**Hand-over after the visit: four-wheeled outdoor robot platform**

The customer is a field-research institute. It runs its own robots at several sites and pays for every repair. It wants a four-wheeled platform with its own computer, forward depth camera and radio link, to carry instruments over grass, gravel and paving. We expect to build 100 a year.

**What it must do**
- Carry 30 kg on top. Their instrument plates have clearance holes for M6 on a 50 mm grid.
- Supply payloads with 24 V, 4 A, on each side.
- Run three hours at a mean 300 W from a 25.6 V battery, which suits their chargers. Overnight charging in the robot is fine.
- Reach at least 1.3 m/s.
- Climb and park on 15 degrees fully loaded. On the climb it also pulls a sled (200 N, 12 mm hitch pin).
- Turn round in a 1.4 m aisle and pass doors 800 mm wide.
- Be no longer than 1,100 mm, and no heavier than 80 kg empty, as four people lift it.
- Clear the ground by 95 mm.
- Leave a sheltered bay at the front for a scanner 130 mm high and 150 mm deep. Each laboratory drills its own holes.
- Work in rain and mud, up to 35 °C.
- Have emergency stops to ISO 13850, within reach from either end.

**Repairs**
- They stock tubeless 13 x 5.00-6 tractor tyres (330 mm across, 125 wide) and want to fit them without a tyre machine.
- Fuses and plugs must be reached in five minutes with the payload in place.
- A wheel drive must be changed in half a day with hand tools and no alignment work.

**Money and our shop**

The works cost should stay under 12,000 euros. We are a sheet-metal and machining shop. The tooling budget covers jigs and simple formers, but no moulds or press dies, and we have two welders.

## Design

**Loads on four wheels without springs**

I start from 60 kg, but adding up the pieces gives nearer 69. The loads therefore use 69 + 30 = 99 kg, or 243 N a wheel.

On the 15 degree climb, gravity takes 251 N, soft ground about 75 N (8% of the weight) and the sled 200 N. That is 526 N x 0.165 m / 4 = 22 N m a wheel.

On rough ground a rigid frame can stand on two diagonal wheels, with 486 N on each. I take the same force sideways at the tread as the worst case for axle and bearings. Springs would soften this, but they add four sets of joints to buy and repair. The low-pressure tyres have to do that work.

**Turning in a 1.4 m aisle**

Front steering at 30 degrees on a 640 mm wheelbase turns about a point 640 / tan 30 = 1,108 mm from the robot's centre line, so it needs over 2.2 m. Steering all four wheels by 49 degrees would let it turn on the spot, but it adds actuators and pivots, against the cost aim. I choose fixed wheels and run the two sides at different speeds. The tyre corners then stay within a circle of 1.19 m.

The price is scrubbing. A turn on the spot takes 0.8 x 243 N x 0.165 m x 640/850 = 24 N m a wheel, and 30 N m at a grip of 1.0. This case sizes the drive, not the hill.

**Fitting four drives between the tyres**

A motor with brake and encoder is 126 mm long. In line with the axle, it would have 78 mm inside the coupling housing. Widening the robot to 800 mm gives 132 mm, which leaves no room for a gearbox. So each motor lies lengthwise behind a right-angle gearbox. The battery and a cross member on each side of it fit between the motors' ends, with 6 mm to spare at each, and this sets the 640 mm wheelbase.

The motor gives 0.96 N m at 3,000 rpm. Through 35:1 at 90% that is 30 N m, and 60 at peak. The gearbox is rated 40 and 64, the coupling 60 and 120. The wheel turns at 86 rpm, or 1.48 m/s. A 1.2 N m brake on the motor holds 1.2 x 35 = 42 N m at the wheel, against 10 N m for parking on the slope.

**Keeping wheel loads out of the gearbox**

Hanging the wheel on the gearbox shaft saves parts, but puts the 80 N m of a sideways slide (486 N x 0.165 m) into the gearbox's own bearings. Instead a 20 mm C45 axle runs in two 6204 bearings at 50 mm pitch. The wheel's plane is 43 mm outside the outer bearing, so the bearings see (80 + 21) N m / 0.05 m = 2.0 kN inside and 2.5 kN outside. Their static rating is above 6 kN.

A welded tub won't hold shaft alignment. A turned bell housing therefore has two pilot bores, cut in one chucking, for gearbox and bearing housing, with 0.03 mm of play in each. A replacement drive lines itself up. The bell and the bearing housing clamp the tub's 3 mm side between them, and a rib on each side of the axle carries the tilting moment to the floor and to the side's upper edge, which a flange stiffens.

**A narrow tub under a wide shell**

The tub is 370 mm wide, to stand between the tyres. The electronics need more room, so the shell is 540 mm wide and overhangs the tyres, with 30 mm between tread and skirt. A flat deck closes the tub, carries computer, fuses and boards, and seats the shell.

Both bodies are folded and welded 5052 aluminium, 3 mm for the tub and 1.9 for the shell. Even 2 mm steel weighs 15.7 kg/m2 against 8.1 for the tub's sheet and 5.1 for the shell's. With at least a square metre of each it would add some 18 kg, and 80 kg doesn't allow it. Laser and brake need no dedicated tools at 100 a year. Welding moves the sheet, so the tub's deck holes are drilled afterwards in one jig, and the shell's brackets and screw holes float 3 mm each way.

Blind M6 nuts are pressed into the roof in two rows, and a channel under each row stiffens it. With 300 N in the middle of one channel, 300 x 536 / 4 = 40 N m on 478 mm3 gives 84 MPa. Shared between both it is 42, so payloads should use both rows. Weld-softened 5052 yields near 90.

Bolted straight to the roof, a plate under 300 mm long would reach only one row. Two aluminium rails, 20 x 12 mm and 100 mm apart, therefore run from row to row, each with five M6 threads at 50 mm. With 300 N midway, each rail puts 75 N on each channel: 75 x 218 = 16 N m on 458 mm3 beside a nut's hole, or 36 MPa. Over the rails' last threads the nearer channel takes five sixths, 27 N m or 59 MPa. A rail itself bears 150 x 300 / 4 = 11 N m on 336 mm3, 33 MPa. Payload screws may go 12 mm deep, and for a wide plate the rails move to the outer nuts.

The front bay is part of the shell, and its sill stays undrilled. The nose cap above it is printed in nylon. A mould costing only 10,000 euros would add 100 euros to each cap of the first year.

**Tyres changed with hand tools**

The rim has no deep well, so a bead can't pass its 174 mm flange. I split it into two spun halves with an O-ring round a spacer between them. The tyre goes on with four M6 screws and no machine. One simple former shapes both halves, 800 a year.

**Power, heat and stopping**

A lithium iron phosphate battery of 25.6 V and 40 Ah holds 1,024 Wh. Two fused 5 A branches feed the payload sockets.

Downhill at full speed, gravity returns 251 N x 1.48 m/s = 372 W. Tyre drag and drive losses take about a third. Two 150 W resistors on the tub's sides take the rest, about 250 W, when the battery is full; whether the sides shed that at 35 °C is to be tested.

A fan draws air through a filter under the front overhang. It passes the computer, falls through the deck to the drives and leaves downward behind a cowl at the rear.

One stop button is on the rear slope at the right, the other on the roof at the front left. Each has two contacts: one drops contactor and brakes, the other cuts the drivers' torque.

**Leads, assembly and service**

Motor leads rise straight to drivers on the cross members. Leads between tub and deck pass through two open grommets that let their plugs through. The shell's leads end in plugs behind the two side doors, and the main and branch fuses stand behind the right one.

Drives go in from above, then axle units from outside, battery, deck, shell and wheels. A door opens with two screws and hangs on a tether. For a drive, its wheel and axle unit, the shell, the deck and the motor driver over it come off. The battery comes out through a lid in the deck, but only with the shell off. A side hatch would be quicker, but would cut the tub's side between the axles, so I accept the slower exchange.

**Check against the brief**

- Payload 30 kg: met for a steady load on both rails; shocks to be tested. M6 grid: met on the rails, for plates with holes 100 mm apart.
- Payload supply: the sockets carry the battery's voltage, up to 30 V, so the institute must say whether its instruments need a 24 V converter. 4 A is 80% of the 5 A fuses' rating, so holding it for hours in a warm robot is to be tested.
- Three hours at 300 W: met, 3.4 h with a new battery; below 88% of its capacity it falls short, so the institute must say when it replaces batteries. Overnight charging: met, 40 Ah / 10 A = 4 h.
- Speed: met, 1.48 m/s against 1.3.
- Slope and sled: met for torque, 22 of 30 N m. The tyres need a grip of (251 + 200) / 938 = 0.48, so wet grass is to be tested. The sled bends the 30 x 30 x 2 steel bar to 200 N x 371 mm / 4 / 1,770 mm3 = 10 MPa. Parking: met, 42 N m against 10.
- Aisle: met, 1.19 of 1.4 m. Doors: met, 692 of 800 mm over the centre bolts. Length: met, 992 of 1,100 mm.
- Mass: about 69 of 80 kg by sum, to be weighed.
- Clearance: 107 mm under the rear bar's arms on unloaded tyres; met if these sink by less than 12 mm, to be measured.
- Scanner bay: met, almost 150 mm high under the filter's screws and 183 deep. A tall scanner leaves the air inlet only about 20 mm. Nearly half the sill has the deck 5 mm below it, so the laboratories need a drilling and sealing plan.
- Rain, mud and 35 °C: to be tested.
- Emergency stops: one at each end; ISO 13850 to be tested, once the yellow background it asks for, not in the model yet, is added.
- Tyres without a machine: the split rim allows it; loosening and seating the beads by hand is to be tested.
- Five-minute access: missed for the plugs in the tub and the charge fuse, which lie under shell and deck; to be tested for the fuses and plugs behind the doors. Before release the institute must say whether these may take longer; if not, they must move up behind the doors, which costs longer leads and room on the deck. The in-line fuses, not drawn yet, must be placed behind the doors too.
- Half-day drive change: to be tested.
- Works cost: not costed; parts and welding hours must be summed against the 12,000 euros before release. Fixed wheels, four equal drives and the absence of moulds serve it.

The model still has the plugs and the charge fuse in the tub. Weak spots remain. A spot turn at a grip of 1.0 uses all the rated torque; how long hot motors bear it must be worked out. A rock between the axles can dent the 1.9 mm motor guards, which clear the motors by only 2 mm; they must become 3 mm sheet, set lower. Taking a wheel off means loosening the centre bolt, which must go back at 60 N m.

design.py (build123d, millimetres) builds the pieces and their assembly, and ends with product, the parts list, where each made piece names the folder of its shop programs. Its other words: bodies: what moves as one, the first standing still; joins: how the copies of a body hold; joints: a tree, each at 0 in the pose drawn; couples: gears, screws, belts and cables; rolls: how it runs on the floor; cables: drawn only; order: each copy with the way it comes from, and how far; show: about six seconds of the product at work; along: threaded on before the wire is fixed; carries: the load of its use; yearly: how many are made in a year; spec: the ratings, loads, sizes and flows of such a product; drives: what moves each axis; tools: tool points with their payload; unit: two parts of one bought reducer or screw. Part 1 of 4:

FILE: design.py
"""X100: a skid-steered four-wheeled outdoor research robot. A folded shell on a welded tub, with a gearmotor for each wheel."""

import math

from build123d import *


# ---------------------------------------------------------------- sizes
# Sheet gauges (0.036, 0.075, 0.090, 0.120, 3/16 and 1/4 inch) and their inside bend radii
LIGHT, THIN, MEDIUM, THICK, PLATE, HEAVY = 0.91, 1.9, 2.28, 3.04, 4.76, 6.35
BEND_R = {THIN: 2, MEDIUM: 3, THICK: 4}
CLEAR = {3: 3.4, 4: 4.5, 5: 5.5, 6: 6.6, 8: 9, 12: 13}
CLINCH = {4: (5.4, 7.9, 2), 5: (6.4, 8.7, 2), 6: (8.7, 11, 4)}  # hole, body, height
CENTRE_WASHER, BRACKET_WASHER = (24, 13, 2.5), (12, 6.4, 1.6)  # ISO 7089: outside, bore, thickness
CENTRE_SPRING, CENTRE_BOLT_L = (24, 13, 3), 30  # a conical washer, drawn pressed flat
STANDOFF_D, STANDOFF_H = 4.2, 10
PANEL_HOLE, PANEL_NUT_SIZE = 22.3, (27, 5)  # IEC 60947-5-1, for 22 mm panel devices

# Stance
TYRE_D, TYRE_W = 330, 125
WHEELBASE = 640
TRACK = 560
AXLE_X, AXLE_Z = WHEELBASE / 2, TYRE_D / 2
CORNERS = {"front right": (1, -1), "front left": (1, 1), "rear right": (-1, -1), "rear left": (-1, 1)}

# Shell
SHELL_Y = 270  # half the width
SHELL_REAR, SHELL_FRONT, SKIRT_Z, ROOF_Z = -436, 452, 360, 660
SLOPE_LEG = 119
SLOPE_X = SHELL_REAR + SLOPE_LEG
RECESS_X, SILL_Z, CEILING_Z = 269, 400, 555
BOW, BOW_Y = 15, 150  # the rear face stands out between two facets
CAP_DEPTH, CAP_CORNER, CAP_WALL = 30, 35, 3
FOAM_T, CAP_GAP, CAP_OPENING, CAP_POST_D = 3, 2, (510, 54), 12  # the cap's posts stop its gasket at two thirds
CAP_X, CAP_Z, CAP_H = SHELL_FRONT - CAP_DEPTH, (CEILING_Z + ROOF_Z) / 2, ROOF_Z - CEILING_Z
INNER_Y = SHELL_Y - THIN
LIP, CAP_LIP = 22, 25
CAP_SCREWS, CAP_SEAT = [(y, z) for y in (-160, -60, 60, 160) for z in (15 - CAP_H / 2, CAP_H / 2 - 15)], 7  # sunk in the cap's face
CORNER_BOSS_X, CORNER_BOSS_Z, MIDDLE_BOSS_Z = (-416, 396), 379, 322
BOSS_AF, BOSS_H, BOSS_WELL, BOSS_FLOOR = 27, 5, 17, 3
ANTENNA_X, ANTENNA_Z, ANTENNA_TOP = (354, 379), 610, 691
SMA_D, SMA_HOLE, SMA_FLAT, SMA_OUT, SMA_MATED = 6.35, 6.5, 2.7, 8, 4.5  # SMA bulkhead, 1/4-36, in a D-hole; IEC 61169-15
DOOR_X, DOOR_Z, DOOR_SIZE = -249.5, 442.5, (295, 143)  # a flush door in each side
PORT_X, PORT_HEIGHT, PORT_SIZE = 345, 586, (142, 28)  # a flush cover on each side of the overhang
SEAM, DOOR_CORNER = 0.6, 4
PORT_DEPTH, PORT_WALL, PORT_MAGNET_U, MAGNET, PORT_THREAD = 12, 3, 42, (6, 3), 16  # the box behind each cover
PORT_BOND, PORT_DAM = 1, 1  # a dam round the box's mouth sets the thickness of its elastic bond, and keeps it out of the opening
LEDGE_W, LEDGE_REAR, SEAT_Z, SEAT_PAD = 40, 30, SILL_Z - THIN, (10, 30)  # ledge and sill are level, and stand on the deck by four pads
SEAT_PADS = [(x, side * 200) for x in (-420, 425) for side in (-1, 1)]  # over the tub's flanges
STIFFENER_X, STIFFENER_W, PAYLOAD_Y = (-150, 150), 50, (-150, -50, 50, 150)  # M6 on a 50 grid
RAIL_SIZE, RAIL_Y, RAIL_FLOOR, RAIL_TAPPED = (320, 20, 12), 50, 6, (-100, -50, 0, 50, 100)  # payload rails from row to row, on the same grid
STOP_Y, ROOF_STOP_X, SLOPE_STOP_DOWN, STOP_D, STOP_H, STOP_DEPTH = 208, 385, 42, 40, 28, 42
DISPLAY_DOWN, DISPLAY_W, DISPLAY_H = 92, 156, 92
DISPLAY_BODY, DISPLAY_GASKET_T, DISPLAY_GAP = (DISPLAY_W + 16, DISPLAY_H + 12), 1.5, 1
DISPLAY_SCREWS = [(u, v) for u in (-94, 94) for v in (-38, 38)]
SWITCH_DOWN, BUTTON_Y, DATA_PORT_Y, RELEASE_Y, PANEL_DEPTH = 140, (150, 190), -170, -210, 35
HEAD_LAMP_Y, TAIL_LAMP_Z, TAIL_LAMP_ALONG, TAIL_LAMP_PITCH = 190, 438, 64, 76
HEAD_LAMP_D, TAIL_BEZEL, TAIL_BEZEL_W = 36, (108, 47), 3.5
CAMERA_W, CAMERA_H, CAMERA_PITCH, CAMERA_PLATE_PITCH = 90, 25, 45, 112
COLLAR_GAP, COLLAR_FOAM = 3, 4.2  # round the camera
FAN_X, FAN_W, FAN_H, FAN_PITCH = 342, 92, 38, 82.5  # 92 x 38 fan
FILTER_W, FILTER_T, FILTER_PITCH = 120, 3, 105  # under the ceiling, where it is brushed or unscrewed from outside
ROUTER_SCREWS = [(0, -58), (0, 58)]  # under the middle of the roof

# Behind each door. Heights count from the door's middle, depths from the wall's inside.
DOOR_LAND, DOOR_LAP, DOOR_REBATE, DOOR_FOAM, DOOR_FOAM_W = 10, 12, 3.5, 5, 8  # the rebate sets the foam's squeeze at 30 %
DOOR_HEAD, DOOR_SILL = DOOR_SIZE[1] / 2, SILL_Z - DOOR_Z
HOOK_L, HOOK_ANGLE, HOOK_LEG, HOOK_FLAT, HOOK_TAIL, HOOK_EYE_AT = 200, 25, 21, 18, 16, 11
HOOK_KNEE = DOOR_HEAD - DOOR_LAND - HEAVY / math.tan(math.radians(HOOK_ANGLE))
CATCH_LEG, CATCH_DROP, CATCH_SLOT, DOOR_SCREW_U, DOOR_SCREW_IN = 22, 20, 10, 85, 13
DOOR_SCREWS = [(DOOR_X + u, side * (INNER_Y - DOOR_SCREW_IN)) for side in (-1, 1) for u in (-DOOR_SCREW_U, DOOR_SCREW_U)]
SKIRT_BAR_Z, SKIRT_BAR_H = SKIRT_Z + 3, 12
TETHERS, TETHER_HOLE = [(-416, side * 225) for side in (-1, 1)], 3.4

# Deck
SHELL_PLAY = 3  # what the welded shell may stray each way: the deck's gap at its ends, and the float of its screws and brackets
DECK_Z, DECK_Y, DECK_FRONT, DECK_CORNER = SEAT_Z - PLATE, 244, SHELL_FRONT - THIN - SHELL_PLAY, 14
SHELL_HOLE = 6 + 2 * SHELL_PLAY  # under a corner boss: the screw finds its nut wherever the shell comes to rest
BRACKET_W, BRACKET_LEG, BRACKET_DROP, BRACKET_STUD_Y = 30, 51, 27, 229
BRACKET_STUDS = [(x, side * BRACKET_STUD_Y) for side in (-1, 1) for x in CORNER_BOSS_X]
SHELL_FOAM, SHELL_FOAM_W = 7, 8
DECK_NUT_D, DECK_NUT_HEAD, DECK_NUT_THREAD, GUIDE_D, GUIDE_H = 7.1, 12, (-5, -12), 5, 14
DECK_HOLE = 6.5  # 0.75 of float round each screw; the nuts' holes are drilled in one jig, to 0.1, when the tub is welded
GASKET_T, GASKET_FITTED = 3, 2  # foam; the deck nuts' heads stand proud of the tub's flange and stop the squeeze at a third
RELIEFS, RELIEF = [(340, side * 95) for side in (-1, 1)], (130, 160)  # windows under the sill, which save weight
WINDOW, LID, LID_SCREWS = (220, 330), (236, 360), [(x, y) for x in (-80, 80) for y in (-173, 173)]  # over the battery
GROMMETS, GROMMET_HOLE, GROMMET_BORE = {"power": (-212, -130), "control": (-192, 130)}, 42, 36
AIR_X, AIR_SLOTS, AIR_SLOT = (-335, 200), 6, (130, 6)  # the fan's air falls through the deck on to the drives
COMPUTER_AT, COMPUTER_SCREWS = (-205, 0), [(x, y) for x in (-50, 50) for y in (-63, 63)]
FUSE_AT, IMU_SCREWS = (-150, -130), [(0, -21), (0, 21)]
BOARD_T, BOARD_INSET, BOARD_CORNER = 1.6, 6, 3
POWER_BOARD_AT, POWER_BOARD = (-310, -133), (140, 90)  # behind the right door, beside the main fuses
CONTROL_BOARD_AT, CONTROL_BOARD = (-302, 132), (160, 96)  # behind the left door
POWER_SOCKETS = {"supply": (58, -9), "control": (-40, 35), "precharge": (50, 29), "payload": (-8, -29), "converter": (-38, -29)}
CONTROL_SOCKETS = {"rear loom": (-46, 38), "front loom": (-12, 38), "release": (20, 38), "contactor": (44, 38),
                   "front driver": (72, 22), "battery": (72, 5), "rear driver": (72, -11), "supply": (-48, -38), "host": (-24, -39),
                   **{f"{name} brake": (26 + 12 * k, -39) for k, name in enumerate(CORNERS)}}

# Cable clamps
CLAMP_L, CLAMP_W, CLAMP_MID, CLAMP_SLOT, LANE = 14, 30, 5, 6.5, 5.7
POWER_CLAMP_Y, ROOF_CLAMP, WALL_CLAMP, CEILING_CLAMP = 160, (-220, 40), (-40, 585), (290, 150)

# Tub
TUB_Y, TUB_REAR, TUB_FRONT = 185, -429, 444
TUB_INNER_Y, TUB_TOP, TUB_LIP = TUB_Y - THICK, DECK_Z - MEDIUM - GASKET_FITTED, 30
FLOOR_Z = 152
TROUGH_Z, TROUGH_X = 112, 215  # under each axle
RAMP_X = TROUGH_X - (FLOOR_Z - TROUGH_Z)
KEEL_X, KEEL_REAR_Z, KEEL_FRONT_Z = 124, 140, 151  # the slanted lower edge of the sides
GUARD_Y, GUARD_Z, GUARD_END, GUARD_TONGUE, WELD_GAP = 90, 131, 190, 6, 0.3
RIB_X, RIB_H, RIB_FOOT, RIB_HEAD = 54, 266, 36, 16  # on each side of a bell housing, with room for the bead beside its flange
WELL_Y, WELL_START, WELL_END = 86, 128, 196  # the floor's opening for the motors
DECK_SCREWS = [*((x, sy * (TUB_Y + 17)) for x in range(-400, 401, 200) for sy in (-1, 1)),
               *((x, y) for x in (TUB_REAR + 19, TUB_FRONT - 19) for y in (-70, 70))]
GUIDES = [(100, side * (TUB_Y + 17)) for side in (-1, 1)]
DRAIN_D, TROUGH_DRAIN_X, GUARD_DRAIN_X = 8, AXLE_X, 160
COWL_X, COWL_LOW, COWL_TOP, COWL_Y, COWL_FLAT_Y = -446, 265, 385, 175, 90  # the bowed cowl on the tub's rear wall
VENT_Z, VENT_SLOTS, VENT_SLOT = 342, 25, (60, 4)  # behind the cowl
BAR_X, BAR_Z, BAR_W, BAR_WALL, HITCH_D = -490, 124, 30, 2, 13
BAR_PLAY = 0.4  # on each side, so that the welded arms slide over the tub; their screws spring it shut
BAR_END = TUB_Y + BAR_PLAY
ARM_SCREWS = [(-410, 135), (-410, 185), (-384, 135)]
ISOLATOR_Y, CHARGE_Y, REAR_PORT_Z = -80, 80, 230
ISOLATOR_D, ISOLATOR_PITCH, ISOLATOR_SEAL = 44, 66, (48, 2)
CROSS_X, CROSS_TOP, GEAR_Z, SIDE_GEAR_Y, SIDE_GEAR_PITCH = 104, 335, 272, 128, 80  # cross members and what they carry
DRIVER_SCREWS = [(u, v) for u in (-68, 68) for v in (-35, 35)]
SIDE_GEAR_SCREWS = [(0, -SIDE_GEAR_PITCH / 2), (0, SIDE_GEAR_PITCH / 2)]
CROSS_HOLES = DRIVER_SCREWS + [(s * SIDE_GEAR_Y, v) for s in (-1, 1) for _, v in SIDE_GEAR_SCREWS]
RESISTOR_X, RESISTOR_Z, RESISTOR_FOOT, RESISTOR_BODY = 225, 245, (52, 100), (26, 100, 24)  # on each side of the tub, which cools it
RESISTOR_STUDS = [(u, v) for u in (-20, 20) for v in (-29, 29)]
BATTERY_L, BATTERY_W, TRAY_H, TRAY_PLAY, MAT_T, PAD_T, PAD_FITTED = 190, 280, 35, 1.5, 5, 6, 4.2
TRAY_WINDOW = (100, 240)  # in tray and mat
TIE_W, TIE_END, TIE_TAPPED, TIE_DRILLED = 20, TUB_INNER_Y - 0.3, 14, 18  # short enough to drop between the welded sides
TRAY_Z = FLOOR_Z + THICK
BATTERY_Z, BATTERY_TOP = TRAY_Z + THIN + MAT_T, MIDDLE_BOSS_Z - TIE_W / 2 - PAD_FITTED
TRAY_SCREWS = [(x, y) for x in (-65, 65) for y in (-110, 110)]

# Drive. Places along an axle count outward from the robot's middle plane, along a motor from the axle.
# With its payload the robot weighs 99 kg, and turns on the spot with 24 N m a wheel at a grip of 0.8, 30 N m at 1.0.
RATIO, MOTOR_RPM, MOTOR_NM, MOTOR_PEAK_NM, EFFICIENCY = 35, 3000, 0.96, 1.92, 0.9
GEAR_Y, GEAR_W, GEAR_PILOT, GEAR_PCD, MOTOR_D = 42, 72, 40, 80, 60
MOTOR_AT, BRAKE_AT, ENCODER_AT, MOTOR_END = 62, 147, 173, 188
MOTOR_PCD, MOTOR_PILOT, MOTOR_FLANGE, MOTOR_SHAFT, MOTOR_SHAFT_D = 70, 50, 5, 25, 14  # face of a 60 mm servo motor
BELL_Y, BELL_D, BELL_BORE, BELL_FOOT, BELL_HEAD, BELL_ACCESS, BELL_KEY_HOLE = GEAR_Y + GEAR_W / 2, 65, 60, 6, 12, 10.5, 8
BELL_SCREW_ANGLE, BELL_POCKET = 67.5, (10, 6)  # two screws hang the gearmotor on the tub's side until the housing's bolts are in
PILOT_PLAY = 0.03  # of gearbox and bearing housing in the bell's H7 bores
COUPLING_Y, COUPLING_D, COUPLING_HUB, COUPLING_GAP, SET_SCREW_AT = 90, 55, 30, 18, 15
COUPLING_END = COUPLING_Y + 2 * COUPLING_HUB + COUPLING_GAP
SHAFT_D, SEAT_D, SLIP_D, COLLAR_D, COLLAR_L = 20, 20.01, 19.98, 26, 8  # k6 under the bearings, g6 in hub and coupling
KEY_W, KEY_L, KEYSEAT, KEYWAY_TO = 6, 25, 3.5, 12.8  # DIN 6885 A
BEARING_D, BEARING_W, BEARING_SPAN, INNER_BEARING_Y = 47, 14, 50, 180  # 6204 in an H7 seat
OUTER_BEARING_Y = INNER_BEARING_Y + BEARING_SPAN
BEARING_END, SPACER_L = OUTER_BEARING_Y + BEARING_W, BEARING_SPAN - BEARING_W
SPACER_BORE, INNER_SPACER_D, SHOULDER_D = 20.1, 26, 41
CIRCLIP_T, GROOVE_W, GROOVE_D = 1.75, 1.85, 49.5  # DIN 472 - 47
SEAL_Y, SEAL_W, SEAL_D, SLEEVE_D, SLEEVE_EDGE = 254, 7, 52, 28, 0.8  # DIN 3760 - AS 28 x 52 x 7
HOUSING_Y, HOUSING_END, HOUSING_D, HOUSING_HOLE, FLANGE_D, FLANGE_T, HOUSING_PCD = 176, 261.5, 58, 61, 94, 10, 76
FLANGE_GASKET_T, FLANGE_GASKET_FITTED, SEAL_WASHER_T = 0.4, 0.36, 1
FLANGE_Y = TUB_Y + FLANGE_GASKET_FITTED

# Wheel
RIM_SEAT_D, RIM_TAPER, RIM_W, RIM_FLANGE_D, RIM_BORE = 151.6, 5, 82.6, 174, 40.5  # ETRTO code 6, 3.25 inch wide, split
RIM_WELL_D, HUMP_AT = 148, (21.5, 25.5, 29)  # foot, crest and toe of the hump that keeps the bead on its seat
WHEEL_PCD, RIM_PCD = 70, 118
RIM_SEAL_D, RIM_SEAL_CORD = 130, 2.5  # round a spacer between the halves, which stops its squeeze at a quarter
INNER_RIM_Y, OUTER_RIM_Y = (TRACK - THIN) / 2, (TRACK + THIN) / 2
VALVE_HOLE, VALVE_AT, VALVE_ANGLE = 8.3, 14, -67.5  # ETRTO hole for a clamp-in valve, midway between a wheel bolt and a rim screw
VALVE_R, VALVE_LEG, VALVE_BEND = 48, 36, 8  # its leg ends in the middle of a large window of the wheel face
VALVE_STEM, VALVE_SEAL, VALVE_SEAL_FITTED, VALVE_NUT = (8, 4), (13, 8, 2), 1.7, (11, 3)
HUB_D, HUB_T, HUB_NOSE_D, FACE_Y = 90, 13, 39.9, 328
HUB_Y = INNER_RIM_Y - THICK - HUB_T
AXLE_Y, AXLE_END, AXLE_THREAD, AXLE_TAPPED = COUPLING_END - COUPLING_HUB, FACE_Y - 2, 12, 22
KEY_Y = (AXLE_Y + SET_SCREW_AT, HUB_Y + 16)
FACE_D, FACE_SIDES, FACE_BEVEL, FACE_SCREW_R, FACE_SCREW_ANGLE, FACE_TAPPED = 155, 10, 1.5, 16, 85, 8
WINDOW_CORNER, WINDOW_BEVEL = 1, 0.8
FACE_WINDOWS = ([(-14, 58), (-8.5, 28), (-1.5, 28.5), (36, 49), (10.5, 60)],  # in the fork of a spoke
                [(41, 45), (7, 22), (8, 13), (14.5, 6.5), (60, -8.5), (57.5, 21)])  # between two spokes
LUGS, LUG_W, LUG_ANGLE, BEAD_GRIP = 12, 13, -7, 1.6

BASE = (Align.CENTER, Align.CENTER, Align.MIN)
HANG = (Align.CENTER, Align.CENTER, Align.MAX)


# ---------------------------------------------------------------- helpers
def bent_section(path, t):
    """The section of a bent strip. path is the mould line of one face, and the metal lies to its left."""
    line, r = [Vector(p) for p in path], BEND_R.get(t, t)
    ways = [(b - a).normalized() for a, b in zip(line, line[1:])]
    lefts = [Vector(-w.Y, w.X) for w in (ways[0], *ways, ways[-1])]
    other = [p + (m + n) * t / (1 + m.dot(n)) for p, m, n in zip(line, lefts, lefts[1:])]
    with BuildSketch() as section:
        Polygon(*line, *other[::-1], align=None)
        for k in range(1, len(line) - 1):
            turns_left = ways[k - 1].cross(ways[k]).Z > 0
            fillet(section.vertices().sort_by_distance(line[k])[0], r + t * turns_left)
            fillet(section.vertices().sort_by_distance(other[k])[0], r + t * (not turns_left))
    return section.sketch


def angle_strip(top, leg, drop, length, t):
    """An angle along x that hangs behind z = 0: its leg lies under y = top and points to -z."""
    with BuildPart() as strip:
        extrude(Plane.YZ * bent_section([(top, -leg), (top, 0), (top - drop, 0)], t), length / 2, both=True)
    return strip.part


def rounded(points, r):
    """A polygon with round corners; a third number gives a corner its own radius."""
    with BuildSketch() as outline:
        Polygon(*[p[:2] for p in points], align=None)
        for p in points:
            if radius := p[2] if len(p) > 2 else r:
                fillet(outline.vertices().sort_by_distance((*p[:2], 0))[0], radius)
    return outline.sketch


def turned(profile):
    """A solid of revolution about Z through (diameter, z) points."""
    with BuildPart() as part:
        with BuildSketch(Plane.XZ):
            Polygon(*[(d / 2, z) for d, z in profile], align=None)
        revolve(axis=Axis.Z)
    return part.part


def bush(outside, bore, length, edge=0.4):
    """A ring on z = 0 with its four edges broken."""
    c = 2 * edge
    return turned([(bore + c, 0), (outside - c, 0), (outside, edge), (outside, length - edge),
                   (outside - c, length), (bore + c, length), (bore, length - edge), (bore, edge)])


def circle_of(d, count, start=0):
    return [(d / 2 * math.cos(a), d / 2 * math.sin(a)) for a in (math.radians(start + 360 * k / count) for k in range(count))]


def square_of(a, b=None):
    return [(sx * a / 2, sy * (b or a) / 2) for sx in (-1, 1) for sy in (-1, 1)]


def mirrored(half):
    """An outline from its half at +y."""
    return [*half, *((x, -y) for x, y in half[::-1])]


def shell_plan(front, y, inset):
    """An outline from x = front, y to each side, that follows the shell's bowed rear at inset from its inside."""
    lean, knee = BOW / (INNER_Y - BOW_Y), SHELL_REAR - BOW + THIN + inset
    knee_y = BOW_Y - (THIN + inset) * math.tan(math.atan(lean) / 2)
    return mirrored([(front, y), (knee + lean * (y - knee_y), y), (knee, knee_y)])


def board_holes(size):
    return square_of(*(s - 2 * BOARD_INSET for s in size))


def spread(place, points, z=0, flip=False):
    """Places at points of a face, z above it; flip turns them to face the other way."""
    return [place * Pos(x, y, z) * Rot(180 * flip, 0, 0) for x, y in points]


def spot(place, x, y, z):
    return (place * Pos(x, y, z)).position


# ---------------------------------------------------------------- faces that things are fitted to; z points out of each
def axle(y, corner):
    """On a wheel's axis, y from the middle plane: z outward, x up."""
    return Location(Plane((corner[0] * AXLE_X, corner[1] * y, AXLE_Z), (0, 0, 1), (0, corner[1], 0)))


def motor(corner):
    """Where a motor's axis meets the axle: z toward the robot's middle, y up."""
    return Location(Plane((corner[0] * AXLE_X, corner[1] * GEAR_Y, AXLE_Z), (0, -corner[0], 0), (-corner[0], 0, 0)))


def upright(x, y, z, way):
    """On an upright face that looks along way: y up."""
    return Location(Plane((x, y, z), Vector(0, 0, 1).cross(Vector(way)), way))


def slope(y, down):
    return Location(Plane((SLOPE_X, y, ROOF_Z), (0, -1, 0), (-1, 0, 1))) * Pos(0, -down, 0)


def facet(side):
    along = Vector(BOW, side * (INNER_Y - BOW_Y), 0).normalized()
    middle = Vector(SHELL_REAR - BOW, side * BOW_Y, TAIL_LAMP_Z) + along * TAIL_LAMP_ALONG
    return upright(*middle, (-side * along.Y, side * along.X, 0))


def cross_face(end, across=0):
    return upright(end * (CROSS_X + MEDIUM), 0, GEAR_Z, (end, 0, 0)) * Pos(across, 0, 0)


CAP = upright(CAP_X, 0, CAP_Z, (1, 0, 0))
CEILING = Pos(FAN_X, 0, CEILING_Z)
DECK = Pos(0, 0, DECK_Z)
LID_TOP, ROUTER = DECK * Pos(0, 0, THIN), Pos(0, 0, ROOF_Z - THIN) * Rot(180, 0, 0)
ISOLATOR, CHARGE_SOCKET = (upright(TUB_REAR, y, REAR_PORT_Z, (-1, 0, 0)) for y in (ISOLATOR_Y, CHARGE_Y))
DOORS, PORTS = ([upright(x, side * INNER_Y, z, (0, side, 0)) for side in (-1, 1)] for x, z in ((DOOR_X, DOOR_Z), (PORT_X, PORT_HEIGHT)))
HOOK_EYE = Pos(0, HOOK_KNEE - HOOK_FLAT, 0) * Rot(HOOK_ANGLE, 0, 0) * Pos(0, -HOOK_EYE_AT, 0)  # on a door
PORT_MAGNETS = [(-PORT_MAGNET_U, 0), (PORT_MAGNET_U, 0)]
PAYLOAD_SOCKETS = [port * Pos(0, 0, -PORT_DEPTH) for port in PORTS]
STOPS = [slope(-STOP_Y, SLOPE_STOP_DOWN), Pos(ROOF_STOP_X, STOP_Y, ROOF_Z)]
BUTTONS = [slope(y, SWITCH_DOWN) for y in BUTTON_Y]
DISPLAY, DATA_PORT, RELEASE = slope(0, DISPLAY_DOWN), slope(DATA_PORT_Y, SWITCH_DOWN), slope(RELEASE_Y, SWITCH_DOWN)
HEAD_LAMPS = spread(CAP, [(-HEAD_LAMP_Y, 0), (HEAD_LAMP_Y, 0)], CAP_DEPTH)
TAIL_LAMPS, TAIL_LAMP_SCREWS = [facet(-1), facet(1)], [(-TAIL_LAMP_PITCH / 2, 0), (TAIL_LAMP_PITCH / 2, 0)]
CAMERA = CAP * Pos(0, 0, CAP_DEPTH - CAMERA_H)
CAMERA_SCREWS, CAMERA_PLATE_SCREWS = ([(-p / 2, 0), (p / 2, 0)] for p in (CAMERA_PITCH, CAMERA_PLATE_PITCH))
ANTENNAS = [upright(x, side * SHELL_Y, ANTENNA_Z, (0, side, 0)) for side in (-1, 1) for x in ANTENNA_X]
CORNER_BOSSES = [upright(x, side * SHELL_Y, CORNER_BOSS_Z, (0, side, 0)) for side in (-1, 1) for x in CORNER_BOSS_X]
MIDDLE_BOSSES = [upright(0, side * TUB_Y, MIDDLE_BOSS_Z, (0, side, 0)) for side in (-1, 1)]
ARM_HOLES = [upright(x, side * TUB_Y, z, (0, side, 0)) for side in (-1, 1) for x, z in ARM_SCREWS]
ISOLATOR_SCREWS = [(-ISOLATOR_PITCH / 2, 0), (ISOLATOR_PITCH / 2, 0)]
GEAR_SCREWS, MOTOR_SCREWS, HOUSING_BOLTS = circle_of(GEAR_PCD, 4, 45), circle_of(MOTOR_PCD, 4, 45), circle_of(HOUSING_PCD, 4)
BELL_SCREWS = [circle_of(HOUSING_PCD, 1, side * BELL_SCREW_ANGLE)[0] for side in (-1, 1)]
PAYLOAD_HOLES = [(x, y) for x in STIFFENER_X for y in PAYLOAD_Y]
RAIL_HOLES = [(x, y) for x, y in PAYLOAD_HOLES if abs(y) == RAIL_Y]
COMPUTER_HOLES = [(COMPUTER_AT[0] + u, COMPUTER_AT[1] + v) for u, v in COMPUTER_SCREWS]
FUSE_HOLES = [(FUSE_AT[0] + u, FUSE_AT[1] + v) for u, v in SIDE_GEAR_SCREWS]
BOARD_HOLES = [(x + u, y + v) for (x, y), size in ((POWER_BOARD_AT, POWER_BOARD), (CONTROL_BOARD_AT, CONTROL_BOARD)) for u, v in board_holes(size)]
BOARD_Z = DECK_Z - MEDIUM + STANDOFF_H
FAN, FILTER = CEILING * Pos(0, 0, THIN), CEILING * Rot(180, 0, 0)
VALVE = Rot(0, 0, VALVE_ANGLE) * Pos(RIM_WELL_D / 2, 0, VALVE_AT) * Rot(0, 90, 0)  # on the outer rim
RIBS = [upright(sx * AXLE_X + u - THICK / 2 * sy, sy * TUB_INNER_Y, TROUGH_Z + THICK, (sy, 0, 0)) for sx, sy in CORNERS.values() for u in (-RIB_X, RIB_X)]
ROOF_CLAMPS = [Pos(ROOF_CLAMP[0], side * ROOF_CLAMP[1], ROOF_Z - THIN) * Rot(180, 0, 0) for side in (-1, 1)]
WALL_CLAMPS = [upright(WALL_CLAMP[0], side * INNER_Y, WALL_CLAMP[1], (0, -side, 0)) for side in (-1, 1)]
CEILING_CLAMPS = [Pos(CEILING_CLAMP[0], side * CEILING_CLAMP[1], CEILING_Z + THIN) for side in (-1, 1)]
POWER_CLAMPS = [Pos(end * (CROSS_X + LIP - CLAMP_L / 2 - 0.5), POWER_CLAMP_Y, CROSS_TOP) for end in (-1, 1)]
CONTACTOR, CONVERTER = cross_face(-1, -SIDE_GEAR_Y), cross_face(-1, SIDE_GEAR_Y)
SHUNT, BUS_BAR = cross_face(1, -SIDE_GEAR_Y), cross_face(1, SIDE_GEAR_Y)
RESISTORS = [upright(RESISTOR_X, side * TUB_INNER_Y, RESISTOR_Z, (0, -side, 0)) for side in (-1, 1)]
FUSE_BLOCK = Pos(*FUSE_AT, DECK_Z)


# ---------------------------------------------------------------- tub
def make_tub_floor():
    """One strip: both end walls, a trough under each axle and the raised middle."""
    path = [(TUB_REAR + TUB_LIP, TUB_TOP), (TUB_REAR, TUB_TOP), (TUB_REAR, TROUGH_Z), (-TROUGH_X, TROUGH_Z), (-RAMP_X, FLOOR_Z),
            (RAMP_X, FLOOR_Z), (TROUGH_X, TROUGH_Z), (TUB_FRONT, TROUGH_Z), (TUB_FRONT, TUB_TOP), (TUB_FRONT - TUB_LIP, TUB_TOP)]
    well_z = FLOOR_Z - (WELL_END - RAMP_X)
    well = [(WELL_START, well_z - 5), (WELL_END - 5, well_z - 5), (WELL_END + 30, well_z + 30), (WELL_START, well_z + 30)]
    with BuildPart() as floor:
        extrude(Plane.XZ * bent_section(path, THICK), TUB_INNER_Y, both=True)
        with BuildSketch(Plane.XZ):
            Polygon(*well, align=None)
            mirror(about=Plane.YZ)
        extrude(amount=WELL_Y, both=True, mode=Mode.SUBTRACT)
        with Locations(*[(end * TROUGH_DRAIN_X, 0, TROUGH_Z + THICK) for end in (-1, 1)]):
            Hole(DRAIN_D / 2, THICK)
        with BuildSketch(Plane(upright(TUB_REAR, 0, VENT_Z, (-1, 0, 0)))):
            with GridLocations(2 * VENT_SLOT[1], 0, VENT_SLOTS, 1):
                SlotOverall(*VENT_SLOT, rotation=90)
        extrude(amount=-THICK, mode=Mode.SUBTRACT)
        with Locations(*[(x, y, TRAY_Z) for x, y in TRAY_SCREWS]):
            Hole(CLEAR[5] / 2, THICK)
        with Locations(*[(x, y, TUB_TOP) for x, y in DECK_SCREWS if abs(y) < TUB_Y]):
            Hole(DECK_NUT_D / 2, THICK)
        with Locations(ISOLATOR):
            Hole((ISOLATOR_D + 1) / 2, THICK)
            with Locations(*ISOLATOR_SCREWS):
                Hole(CLINCH[5][0] / 2, THICK)
        with Locations(CHARGE_SOCKET):
            Hole(PANEL_HOLE / 2, THICK)
    return floor.part


def make_tub_side_left():
    step = RAMP_X + (FLOOR_Z - KEEL_FRONT_Z)
    outline = [(TUB_REAR, TUB_TOP + 1, 0), (TUB_REAR, TROUGH_Z, 7), (-TROUGH_X, TROUGH_Z, 7), (-RAMP_X, FLOOR_Z, 4), (-KEEL_X, FLOOR_Z, 1.5),
               (-KEEL_X, KEEL_REAR_Z, 1.5), (KEEL_X, KEEL_FRONT_Z, 0), (step, KEEL_FRONT_Z, 4), (TROUGH_X, TROUGH_Z, 7),
               (TUB_FRONT, TROUGH_Z, 7), (TUB_FRONT, TUB_TOP + 1, 0)]
    with BuildPart() as side:
        extrude(Plane.YZ * bent_section([(TUB_INNER_Y + TUB_LIP, TUB_TOP), (TUB_INNER_Y, TUB_TOP), (TUB_INNER_Y, 0)], THICK), WHEELBASE, both=True)
        extrude(Plane.XZ * rounded(outline, 0), SHELL_Y, both=True, mode=Mode.INTERSECT)
        with Locations(*[axle(TUB_Y, (end, 1)) for end in (-1, 1)]):
            Hole(HOUSING_HOLE / 2, THICK)
            with Locations(*HOUSING_BOLTS):
                Hole(CLEAR[8] / 2, THICK)
            with Locations(*BELL_SCREWS):
                Hole(CLEAR[5] / 2, THICK)
        with Locations(MIDDLE_BOSSES[1]):
            Hole(CLEAR[6] / 2, THICK)
        with Locations(*ARM_HOLES[len(ARM_SCREWS):]):
            Hole(CLINCH[6][0] / 2, THICK)
        with Locations(*spread(RESISTORS[1], RESISTOR_STUDS)):
            Hole(4 / 2, THICK)
        with Locations(*[(x, y, TUB_TOP) for x, y in DECK_SCREWS if y > TUB_Y]):
            Hole(DECK_NUT_D / 2, THICK)
        with Locations((*GUIDES[1], TUB_TOP)):
            Hole(GUIDE_D / 2, THICK)
    return side.part


def make_tub_side_right():
    with BuildPart() as side:
        mirror(make_tub_side_left(), Plane.XZ)
    return side.part


def make_motor_guard():
    """The pan under a pair of motors; its open end meets the floor's ramp, and its corners are welded shut."""
    length, depth, corner = GUARD_END - KEEL_X, FLOOR_Z - GUARD_Z, BEND_R[THIN] + THIN + 1
    with BuildPart() as guard:
        extrude(Plane.YZ.offset(corner) * bent_section([(-GUARD_Y, depth), (-GUARD_Y, 0), (GUARD_Y, 0), (GUARD_Y, depth)], THIN), length - corner)
        extrude(Plane.XZ * bent_section([(0, depth), (0, 0), (length + GUARD_TONGUE, 0)], THIN), GUARD_Y - corner, both=True)
        with Locations((THIN / 2, 0, corner)):
            Box(THIN, 2 * (GUARD_Y - THIN - WELD_GAP), depth - corner, align=BASE)
        with Locations(*[(THIN + WELD_GAP, side * (GUARD_Y - THIN / 2), corner) for side in (-1, 1)]):
            Box(corner, THIN, depth - corner, align=(Align.MIN, Align.CENTER, Align.MIN))
        with BuildSketch(Plane.XZ):
            Polygon((length, corner), (length, depth), (length - depth + corner, depth), align=None)
        extrude(amount=GUARD_Y, both=True, mode=Mode.SUBTRACT)
        with Locations((GUARD_DRAIN_X - KEEL_X, 0, THIN)):
            Hole(DRAIN_D / 2, THIN)
    return guard.part


def make_cowl():
    """Bowed like the shell's rear, and tucked under its skirt. The cooling air leaves downward behind it, between the wheels' tracks."""
    inside = COWL_X + THIN
    path = [(TUB_REAR, -COWL_Y), (inside, -COWL_FLAT_Y), (inside, COWL_FLAT_Y), (TUB_REAR, COWL_Y)]
    with BuildPart() as cowl:
        extrude(Plane.XY.offset(COWL_LOW) * bent_section(path, THIN), COWL_TOP - COWL_LOW, dir=(0, 0, 1))
    return cowl.part


def make_cross_member():
    """A channel between the tub's sides, on each side of the battery"""
    low, high = TRAY_Z - GEAR_Z, CROSS_TOP - GEAR_Z
    with BuildPart() as member:
        section = bent_section([(LIP - MEDIUM, high), (-MEDIUM, high), (-MEDIUM, low), (LIP - MEDIUM, low)], MEDIUM)
        extrude(Plane.ZY * section, TUB_INNER_Y, both=True)
        with Locations(*CROSS_HOLES):
            Hole(CLINCH[5][0] / 2, MEDIUM)
        with BuildSketch():
            with Locations((-120, -72), (0, -72), (120, -72)):
                SlotOverall(90, 36)
        extrude(amount=-MEDIUM, mode=Mode.SUBTRACT)
    return member.part


def make_axle_rib():
    """Takes a wheel's tilting moment from the tub's side to floor and deck. Its corner clears the floor's seam"""
    with BuildPart() as rib:
        with BuildSketch():
            add(rounded([(0, 6), (0, RIB_H), (-RIB_HEAD, RIB_H, 4), (-RIB_FOOT, 2 * RIB_X, 20), (-RIB_FOOT, 0), (-6, 0)], 0))
        extrude(amount=THICK)
    return rib.part


def make_battery_tray():
    x, y = (size / 2 + TRAY_PLAY + THIN for size in (BATTERY_L, BATTERY_W))
    corner = BEND_R[THIN] + THIN + 1
    with BuildPart() as tray:
        extrude(Plane.XZ * bent_section([(-x, TRAY_H), (-x, 0), (x, 0), (x, TRAY_H)], THIN), y - corner, both=True)
        extrude(Plane.YZ * bent_section([(-y, TRAY_H), (-y, 0), (y, 0), (y, TRAY_H)], THIN), x - corner, both=True)
        with Locations(*[(u, v, THIN) for u, v in TRAY_SCREWS]):
            Hole(CLINCH[5][0] / 2, THIN)
        with BuildSketch():
            RectangleRounded(*TRAY_WINDOW, 10)
        extrude(amount=THIN, mode=Mode.SUBTRACT)
    return tray.part


def make_battery_mat():
    with BuildPart() as mat:
        with BuildSketch():
            RectangleRounded(BATTERY_L - 6, BATTERY_W - 6, 6)
            RectangleRounded(*TRAY_WINDOW, 10, mode=Mode.SUBTRACT)
            with Locations(*TRAY_SCREWS):
                Circle(7, mode=Mode.SUBTRACT)
        extrude(amount=MAT_T)
    return mat.part


def make_battery_pad():
    """Closed-cell EPDM foam, squeezed between the tie bar and the battery"""
    with BuildPart() as pad:
        with BuildSketch():
            RectangleRounded(TIE_W, BATTERY_W - 40, 3)
        extrude(amount=PAD_T)
    return pad.part


def make_tie_bar():
    """Ties the tub's sides together between the middle bosses, and holds the battery down"""
    with BuildPart() as bar:
        Box(TIE_W, 2 * TIE_END, TIE_W)
        with Locations(*[upright(0, side * TIE_END, 0, (0, side, 0)) for side in (-1, 1)]):
            add(tapped_hole(6, 5, TIE_TAPPED, TIE_DRILLED), mode=Mode.SUBTRACT)
    return bar.part


def tapped_hole(d, core, thread, depth):
    """What a drill and a tap take away below z = 0."""
    return turned([(0, 0), (d, 0), (d, -thread), (core, -thread), (core, -depth), (0, -depth - 0.3 * core)])


def make_rear_bar():
    with BuildPart() as bar:
        with BuildSketch(Plane.XZ):
            RectangleRounded(BAR_W, BAR_W, 2 * BAR_WALL)
            RectangleRounded(BAR_W - 2 * BAR_WALL, BAR_W - 2 * BAR_WALL, BAR_WALL, mode=Mode.SUBTRACT)
        extrude(amount=BAR_END, both=True)
        Hole(HITCH_D / 2)  # for a 12 mm hitch pin
    return bar.part


def make_bar_arm():
    """Closes an end of the rear bar and carries it from the tub's side."""
    rear, low, high = BAR_X - BAR_W / 2 - 2, BAR_Z - BAR_W / 2 - 2, BAR_Z + BAR_W / 2 + 2
    with BuildPart() as arm:
        with BuildSketch():
            add(rounded([(rear, low), (-372, low), (-372, 146), (-398, 198), (-422, 198), (-462, high), (rear, high)], 4))
            with Locations(*ARM_SCREWS):
                Circle(CLEAR[6] / 2, mode=Mode.SUBTRACT)
        extrude(amount=PLATE)
    return arm.part


def make_boss():
    """The hexagonal seat of each screw in the robot's flanks."""
    with BuildPart() as boss:
        with BuildSketch():
            RegularPolygon(BOSS_AF / 2, 6, major_radius=False)
        extrude(amount=BOSS_H)
        add(turned([(CLEAR[6], 0), (BOSS_AF + 6, 0), (BOSS_AF + 6, BOSS_H - 2), (BOSS_AF - 2, BOSS_H), (BOSS_WELL + 1, BOSS_H),
                    (BOSS_WELL, BOSS_H - 0.5), (BOSS_WELL, BOSS_FLOOR), (CLEAR[6], BOSS_FLOOR)]), mode=Mode.INTERSECT)
    return boss.part


# ---------------------------------------------------------------- deck
def make_deck():
    """The tub's flat lid, well clear of the shell's skirt. It carries the electronics and the shell, and has no opening outside the tub"""
    with BuildPart() as deck:
        with BuildSketch(Plane.XY.offset(DECK_Z)):
            add(rounded(shell_plan(DECK_FRONT, DECK_Y, SHELL_PLAY), DECK_CORNER))
            for points, size in (([(0, 0)], WINDOW), (RELIEFS, RELIEF)):
                with Locations(*points):
                    RectangleRounded(*size, 10, mode=Mode.SUBTRACT)
            for points, d in ((DECK_SCREWS, DECK_HOLE), (GUIDES[:1], CLEAR[5]), (BRACKET_STUDS, 6), (COMPUTER_HOLES + LID_SCREWS, CLINCH[4][0]),
                              (FUSE_HOLES, CLINCH[5][0]), (BOARD_HOLES, STANDOFF_D), (GROMMETS.values(), GROMMET_HOLE)):
                with Locations(*points):
                    Circle(d / 2, mode=Mode.SUBTRACT)
            with Locations(GUIDES[1]):
                SlotOverall(CLEAR[5] + 3, CLEAR[5], rotation=90, mode=Mode.SUBTRACT)
            with Locations(*[(x, 0) for x in AIR_X]), GridLocations(2 * AIR_SLOT[1], 0, AIR_SLOTS, 1):
                SlotOverall(*AIR_SLOT, rotation=90, mode=Mode.SUBTRACT)
        extrude(amount=-MEDIUM)
    return deck.part


def make_shell_bracket():
    """A corner boss's screw draws it against the skirt, wherever that stands; then the nut under its slot is tightened"""
    top = DECK_Z - MEDIUM - CORNER_BOSS_Z
    with BuildPart() as bracket:
        add(angle_strip(top, BRACKET_LEG, BRACKET_DROP, BRACKET_W, MEDIUM))
        Hole(CLINCH[6][0] / 2, MEDIUM)
        with BuildSketch(Plane.XZ.offset(-top)):
            with Locations((0, BRACKET_STUD_Y - INNER_Y)):
                SlotOverall(CLEAR[6] + 2 * SHELL_PLAY, CLEAR[6], rotation=90)
        extrude(amount=MEDIUM, mode=Mode.SUBTRACT)
    return bracket.part


def make_battery_lid():
    """Under it the tie bar is lifted, turned aslant and drawn out, and the battery follows; the deck stays on"""
    with BuildPart() as lid:
        with BuildSketch():
            RectangleRounded(*LID, 8)
            for points, d in ((LID_SCREWS, CLEAR[4]), (IMU_SCREWS, CLINCH[4][0])):
                with Locations(*points):
                    Circle(d / 2, mode=Mode.SUBTRACT)
        extrude(amount=THIN)
    return lid.part


def make_deck_gasket():
    with BuildPart() as gasket:
        with BuildSketch():
            with Locations(((TUB_FRONT + TUB_REAR) / 2, 0)):
                RectangleRounded(TUB_FRONT - TUB_REAR - 12, 2 * (TUB_INNER_Y + TUB_LIP), 6)
                RectangleRounded(TUB_FRONT - TUB_REAR - 2 * TUB_LIP, 2 * (TUB_Y + 5), 6, mode=Mode.SUBTRACT)
            for points, d in ((DECK_SCREWS, DECK_NUT_HEAD + 1), (GUIDES, GUIDE_D + 3)):
                with Locations(*points):
                    Circle(d / 2, mode=Mode.SUBTRACT)
        extrude(amount=GASKET_T)
    return gasket.part


def make_shell_gasket():
    """Stuck under ledge and sill, it bears on the deck's rim. Half-closed EPDM foam, 2.5 kPa at a third: 55 N in all, so the shell's weight
    seats it"""
    def loop(inset):
        return rounded(shell_plan(DECK_FRONT - inset, DECK_Y - inset, SHELL_PLAY + inset), DECK_CORNER - inset)

    with BuildPart() as gasket:
        with BuildSketch():
            add(loop(SHELL_PLAY))
            add(loop(SHELL_PLAY + SHELL_FOAM_W), mode=Mode.SUBTRACT)
        extrude(amount=SHELL_FOAM)
    return gasket.part


def bare_board(size):
    with BuildPart() as board:
        with BuildSketch():
            RectangleRounded(*size, BOARD_CORNER)
            with Locations(*board_holes(size)):
                Circle(3.2 / 2, mode=Mode.SUBTRACT)
        extrude(amount=BOARD_T)
    return board.part


def make_power_board():
    """Surge clamp, power relay, four fused 24 V branches and the drivers' precharge"""
    return bare_board(POWER_BOARD)


def make_control_board():
    """Microcontroller, CAN, both stop loops with their latch, and switches for contactor, brakes, lamps and fan"""
    return bare_board(CONTROL_BOARD)


# ---------------------------------------------------------------- shell
def make_shell_side():
    """Drawn lying flat: x along the robot, y its height."""
    inside, outside = BEND_R[THIN], BEND_R[THIN] + THIN
    outline = [(SHELL_REAR, SKIRT_Z, 1), (SHELL_FRONT, SKIRT_Z, 1), (SHELL_FRONT, SILL_Z), (RECESS_X, SILL_Z, inside), (RECESS_X, CEILING_Z, 1),
               (CAP_X, CEILING_Z, 1), (CAP_X, ROOF_Z, 1), (SLOPE_X, ROOF_Z), (SHELL_REAR, ROOF_Z - SLOPE_LEG)]
    with BuildPart() as side:
        with BuildSketch():
            add(rounded(outline, outside))
            with Locations(*[(x, CORNER_BOSS_Z) for x in CORNER_BOSS_X]):
                Circle(SHELL_HOLE / 2, mode=Mode.SUBTRACT)
            with Locations(*[(x, ANTENNA_Z) for x in ANTENNA_X]):
                add(d_shape(SMA_HOLE, SMA_FLAT), mode=Mode.SUBTRACT)
            for centre, size in (((DOOR_X, DOOR_Z), DOOR_SIZE), ((PORT_X, PORT_HEIGHT), PORT_SIZE)):
                with Locations(centre):
                    RectangleRounded(*size, DOOR_CORNER, mode=Mode.SUBTRACT)
        extrude(amount=THIN)
    return side.part


def d_shape(d, flat):
    """A circle with a flat on top."""
    with BuildSketch() as shape:
        Circle(d / 2)
        with Locations((0, flat)):
            Rectangle(d, d, align=(Align.CENTER, Align.MIN), mode=Mode.SUBTRACT)
    return shape.sketch


def make_ledge():
    """Runs on from the sill round the inside of the shell, as its seat on the deck. A notch under each door lets the rain
    out of the door's seam, outside both gaskets"""
    front = RECESS_X - THIN
    with BuildPart() as ledge:
        with BuildSketch():
            Polygon(*shell_plan(front, INNER_Y, 0), *shell_plan(front, INNER_Y - LEDGE_W, LEDGE_REAR)[::-1], align=None)
            with Locations((DOOR_X, -INNER_Y), (DOOR_X, INNER_Y)):
                RectangleRounded(DOOR_SIZE[0], 2 * DOOR_REBATE, 1, mode=Mode.SUBTRACT)
            for points, d in ((DOOR_SCREWS, CLINCH[6][0]), (TETHERS, TETHER_HOLE)):
                with Locations(*points):
                    Circle(d / 2, mode=Mode.SUBTRACT)
        extrude(amount=THIN)
    return ledge.part


def make_seat_pad():
    with BuildPart() as pad:
        with BuildSketch():
            RectangleRounded(*SEAT_PAD, 2)
        extrude(amount=PLATE)
    return pad.part


def doorway(inset):
    """The part of a door's opening above the ledge, drawn in all round."""
    with BuildSketch() as way:
        with Locations((0, (DOOR_SILL + DOOR_HEAD) / 2)):
            RectangleRounded(DOOR_SIZE[0] - 2 * inset, DOOR_HEAD - DOOR_SILL - 2 * inset, DOOR_CORNER)
    return way.sketch


def make_door_frame():
    """Milled from plate and bonded in after the shell is welded, so that its land stays flat. It stands on the ledge"""
    foot, height = (Align.CENTER, Align.MIN), DOOR_HEAD - DOOR_SILL
    with BuildPart() as frame:
        with BuildSketch():
            with Locations((0, DOOR_SILL)):
                RectangleRounded(DOOR_SIZE[0] + 2 * DOOR_LAP, height + DOOR_LAP, DOOR_CORNER, align=foot)
            add(doorway(DOOR_LAND), mode=Mode.SUBTRACT)
        extrude(amount=-HEAVY)
        with BuildSketch():
            with Locations((0, DOOR_SILL - DOOR_LAND)):
                RectangleRounded(DOOR_SIZE[0], height + DOOR_LAND, DOOR_CORNER, align=foot)
        extrude(amount=-DOOR_REBATE, mode=Mode.SUBTRACT)
    return frame.part

def make_door_seal():
    """Closed-cell EPDM foam in one piece, stuck on the door and squeezed against the frame's land"""
    with BuildPart() as seal:
        with BuildSketch():
            add(doorway((DOOR_LAND - DOOR_FOAM_W) / 2))
            add(doorway((DOOR_LAND + DOOR_FOAM_W) / 2), mode=Mode.SUBTRACT)
        extrude(amount=-DOOR_FOAM)
    return seal.part


def make_door_hook():
    """Goes up behind the frame's head, and its slope draws the door's top on to the seal. The tether is knotted in its tail"""
    knee, heel = Vector(HOOK_KNEE, 0), Vector(HOOK_KNEE - HOOK_FLAT, 0)
    path = [knee + Vector(HOOK_LEG, 0).rotate(Axis.Z, -HOOK_ANGLE), knee, heel, heel - Vector(HOOK_TAIL, 0).rotate(Axis.Z, HOOK_ANGLE)]
    with BuildPart() as hook:
        extrude(Plane.YZ * bent_section(path, THIN), HOOK_L / 2, both=True)
        with Locations(HOOK_EYE):
            Hole(TETHER_HOLE / 2, THIN)
    return hook.part


def make_door_catch():
    """Lies under the ledge, where two screws from below lock the door while it is pressed flush"""
    top = DOOR_SILL - THIN
    with BuildPart() as catch:
        add(angle_strip(top, CATCH_LEG, CATCH_DROP, HOOK_L, THIN))
        with BuildSketch(Plane.XZ.offset(-top)):
            with Locations((-DOOR_SCREW_U, -DOOR_SCREW_IN), (DOOR_SCREW_U, -DOOR_SCREW_IN)):
                SlotOverall(CATCH_SLOT, CLEAR[6], rotation=90)
        extrude(amount=THIN, mode=Mode.SUBTRACT)
    return catch.part


def make_skirt_bar():
    """Stiffens the strip under a door, and backs the door's lower edge"""
    with BuildPart() as bar:
        with BuildSketch():
            with Locations((0, SKIRT_BAR_Z - DOOR_Z)):
                RectangleRounded(DOOR_SIZE[0], SKIRT_BAR_H, 2, align=(Align.CENTER, Align.MIN))
        extrude(amount=-THICK)
    return bar.part


def flush_panel(size, t):
    with BuildPart() as panel:
        with BuildSketch():
            RectangleRounded(*(s - 2 * SEAM for s in size), DOOR_CORNER - SEAM)
        extrude(amount=t)
    return panel.part


def make_side_door():
    """Opens on the fuses and on all the shell's plugs. With its two screws out it swings out at the foot, and drops off its hook on to its tether."""
    return flush_panel(DOOR_SIZE, THIN)


def make_port_cover():
    """A push on either end rocks it off its magnets."""
    return flush_panel(PORT_SIZE, LIGHT)


def make_port_box():
    """Bonded behind a port's opening, with a payload socket in its floor and two lands for the cover. z = 0 is the wall's inside"""
    outer, land = [s + 2 * PORT_WALL for s in PORT_SIZE], THIN - LIGHT
    with BuildPart() as box:
        with BuildSketch(Plane.XY.offset(-PORT_BOND)):
            RectangleRounded(*outer, DOOR_CORNER + PORT_WALL)
        extrude(amount=PORT_BOND - PORT_DEPTH - PORT_WALL)
        with BuildSketch(Plane.XY.offset(-PORT_BOND)):
            with Locations((0, -8)):
                RectangleRounded(*outer, DOOR_CORNER + PORT_WALL)
        extrude(amount=-PORT_WALL)
        with BuildSketch():
            RectangleRounded(*[s + 2 * PORT_DAM for s in PORT_SIZE], DOOR_CORNER + PORT_DAM)
        extrude(amount=-PORT_BOND)
        with BuildSketch():
            RectangleRounded(*PORT_SIZE, DOOR_CORNER)
        extrude(amount=-PORT_DEPTH, mode=Mode.SUBTRACT)
        with Locations(*[(u, v, land) for u, v in PORT_MAGNETS]):
            Box(2 * MAGNET[0], PORT_SIZE[1] - 2 * SEAM, PORT_DEPTH + land, align=HANG)
            Hole(MAGNET[0] / 2 + 0.1, MAGNET[1])
        Hole(PORT_THREAD / 2 + 0.2)
    return box.part


def make_roof():
    """The roof with the rear slope, and a lip for the cap."""
    leg = SLOPE_LEG + BOW
    with BuildPart() as roof:
        extrude(Plane.XZ * bent_section([(CAP_X, ROOF_Z - CAP_LIP), (CAP_X, ROOF_Z), (SLOPE_X, ROOF_Z), (SLOPE_X - leg, ROOF_Z - leg)], THIN), INNER_Y, both=True)
        with BuildSketch(Plane(slope(0, leg * math.sqrt(2)))):
            Polygon((BOW_Y, 0), (INNER_Y, 0), (INNER_Y, BOW * math.sqrt(2)), align=None)
            mirror(about=Plane.YZ)
        extrude(amount=-THIN, mode=Mode.SUBTRACT)
        with Locations(*STOPS, *BUTTONS, DATA_PORT, RELEASE):
            Hole(PANEL_HOLE / 2, THIN)
        with BuildSketch(Plane(DISPLAY)):
            RectangleRounded(DISPLAY_W + 1, DISPLAY_H + 1, 3.5)
            with Locations(*DISPLAY_SCREWS):
                Circle(STANDOFF_D / 2)
        extrude(amount=-THIN, mode=Mode.SUBTRACT)
        with Locations(*[(x, y, ROOF_Z) for x, y in PAYLOAD_HOLES]):
            Hole(CLINCH[6][0] / 2, THIN)
        with Locations(*[(x, y, ROOF_Z) for x, y in ROUTER_SCREWS]):
            Hole(4 / 2, THIN)
        with Locations(*spread(CAP, [p for p in CAP_SCREWS if p[1] > 0])):
            Hole(CLINCH[4][0] / 2, THIN)
    return roof.part


def make_rear_panel():
    rear, top = SHELL_REAR - BOW, ROOF_Z - SLOPE_LEG - BOW - THIN / math.sqrt(2)
    with BuildPart() as panel:
        extrude(Plane.XY.offset(SKIRT_Z) * bent_section([(SHELL_REAR, INNER_Y), (rear, BOW_Y), (rear, -BOW_Y), (SHELL_REAR, -INNER_Y)], THIN), ROOF_Z - SKIRT_Z)
        with BuildSketch(Plane.YZ):
            Polygon((-SHELL_Y, ROOF_Z), (-SHELL_Y, top + BOW), (-BOW_Y - 2, top), (BOW_Y + 2, top), (SHELL_Y, top + BOW), (SHELL_Y, ROOF_Z), align=None)
        extrude(amount=rear, mode=Mode.SUBTRACT)
        with Locations(*TAIL_LAMPS):
            Hole(9 / 2, THIN)
            with Locations(*TAIL_LAMP_SCREWS):
                Hole(CLEAR[4] / 2, THIN)
    return panel.part


def make_tail_lamp_bezel():
    """The raised frame round each tail lamp."""
    with BuildPart() as bezel:
        with BuildSketch():
            RectangleRounded(*TAIL_BEZEL, 2 * TAIL_BEZEL_W)
            RectangleRounded(*(s - 2 * TAIL_BEZEL_W for s in TAIL_BEZEL), TAIL_BEZEL_W, mode=Mode.SUBTRACT)
        extrude(amount=THIN)
    return bezel.part


def make_sill():
    """The floor of the recess, with its front lip and its back wall."""
    path = [(SHELL_FRONT, SKIRT_Z), (SHELL_FRONT, SILL_Z), (RECESS_X, SILL_Z), (RECESS_X, CEILING_Z + THIN)]
    with BuildPart() as sill:
        extrude(Plane.XZ * bent_section(path, THIN), INNER_Y, both=True)
    return sill.part


def make_ceiling():
    """The underside of the overhang, with a lip for the cap."""
    with BuildPart() as ceiling:
        extrude(Plane.XZ * bent_section([(RECESS_X, CEILING_Z), (CAP_X, CEILING_Z), (CAP_X, CEILING_Z + CAP_LIP)], THIN), INNER_Y, both=True)
        with BuildSketch(Plane(CEILING)):  # the fan draws its air from under the overhang
            for y in range(-40, 41, 10):
                with Locations((0, y)):
                    SlotOverall(2 * round(math.sqrt((FAN_W / 2 - 2) ** 2 - y ** 2)), 7)
            for pitch, d in ((FAN_PITCH, CLEAR[4]), (FILTER_PITCH, CLINCH[4][0])):
                with Locations(*square_of(pitch)):
                    Circle(d / 2)
        extrude(amount=THIN, mode=Mode.SUBTRACT)
        with Locations(*spread(CAP, [p for p in CAP_SCREWS if p[1] < 0])):
            Hole(CLINCH[4][0] / 2, THIN)
    return ceiling.part


def make_roof_stiffener():
    """A channel under the roof, round the payload nuts"""
    half = STIFFENER_W / 2
    with BuildPart() as stiffener:
        extrude(Plane.XZ * bent_section([(half, -LIP), (half, 0), (-half, 0), (-half, -LIP)], THIN), INNER_Y, both=True)
        with Locations(*[(0, y) for y in PAYLOAD_Y]):
            Hole(CLINCH[6][1] / 2 + 1, THIN)
    return stiffener.part


def make_payload_rail():
    """Lies on the roof from row to row, so that a short payload loads both channels. Tapped M6 right through"""
    length, width, height = RAIL_SIZE
    with BuildPart() as rail:
        with BuildSketch():
            RectangleRounded(length, width, 3)
        extrude(amount=height)
        with Locations(*[(x, 0, height) for x in RAIL_TAPPED]):
            Hole(6 / 2, height)
        with Locations(*[(x, 0, height) for x in STIFFENER_X]):
            CounterBoreHole(CLEAR[6] / 2, 12 / 2, height - RAIL_FLOOR, height)
    return rail.part


def round_camera(outer, inner):
    """A band that lies between two distances from the camera's sides."""
    with BuildSketch() as band:
        SlotOverall(CAMERA_W + 2 * outer, CAMERA_H + 2 * outer)
        SlotOverall(CAMERA_W + 2 * inner, CAMERA_H + 2 * inner, mode=Mode.SUBTRACT)
    return band.sketch


def make_overhang_cap():
    """Closes the overhang and holds the camera and head lamps. x across the robot, y up, z forward."""
    def plan(wall):
        lean = CAP_CORNER / (CAP_DEPTH - CAP_GAP)
        low, high = CAP_GAP + wall, CAP_DEPTH - wall
        back, front = (SHELL_Y - wall * math.hypot(1, lean) - lean * (z - CAP_GAP) for z in (low, high))
        return Plane.XZ * rounded([(-back, low, 0), (back, low, 0), (front, high), (-front, high)], 12 - wall)

    with BuildPart() as cap:
        extrude(plan(0), CAP_H / 2, both=True)
        extrude(plan(CAP_WALL), CAP_H / 2 - CAP_WALL, both=True, mode=Mode.SUBTRACT)
        with BuildSketch(Plane.XY.offset(CAP_GAP)):  # what is left of the back carries the gasket
            RectangleRounded(*CAP_OPENING, 8)
        extrude(amount=CAP_WALL, mode=Mode.SUBTRACT)
        with BuildSketch(Plane.XY.offset(CAP_DEPTH - CAP_WALL)):  # collar for the camera's gasket
            add(round_camera(COLLAR_GAP + CAP_WALL, COLLAR_GAP))
        extrude(amount=-FOAM_T - 1)
        for points, z in ((CAP_SCREWS, 0), (CAMERA_PLATE_SCREWS, CAP_DEPTH - CAMERA_H)):  # posts
            with Locations(*[(x, y, z) for x, y in points]):
                Cylinder(CAP_POST_D / 2, CAP_DEPTH - z - 1, align=BASE)
        with Locations(*[(x, y, CAP_DEPTH - CAMERA_H) for x, y in CAMERA_PLATE_SCREWS]):  # for M4 inserts
            Cylinder(5 / 2, 11, align=BASE, mode=Mode.SUBTRACT)
        with Locations(*[(x, y, CAP_DEPTH) for x, y in CAP_SCREWS]):
            CounterBoreHole(CLEAR[4] / 2, 8 / 2, CAP_DEPTH - CAP_SEAT, CAP_DEPTH)
        with BuildSketch(Plane.XY.offset(CAP_DEPTH)):
            SlotOverall(CAMERA_W + 1, CAMERA_H + 1)
            with Locations((-HEAD_LAMP_Y, 0), (HEAD_LAMP_Y, 0)):
                Circle(PANEL_HOLE / 2)
        extrude(amount=-CAP_WALL, mode=Mode.SUBTRACT)
    return cap.part


def make_cap_gasket():
    """Closed-cell EPDM foam, like the next two"""
    with BuildPart() as gasket:
        with BuildSketch():
            RectangleRounded(2 * SHELL_Y, CAP_H, 1)
            RectangleRounded(*CAP_OPENING, 8, mode=Mode.SUBTRACT)
            with Locations(*CAP_SCREWS):
                Circle(CAP_POST_D / 2, mode=Mode.SUBTRACT)
        extrude(amount=FOAM_T)
    return gasket.part
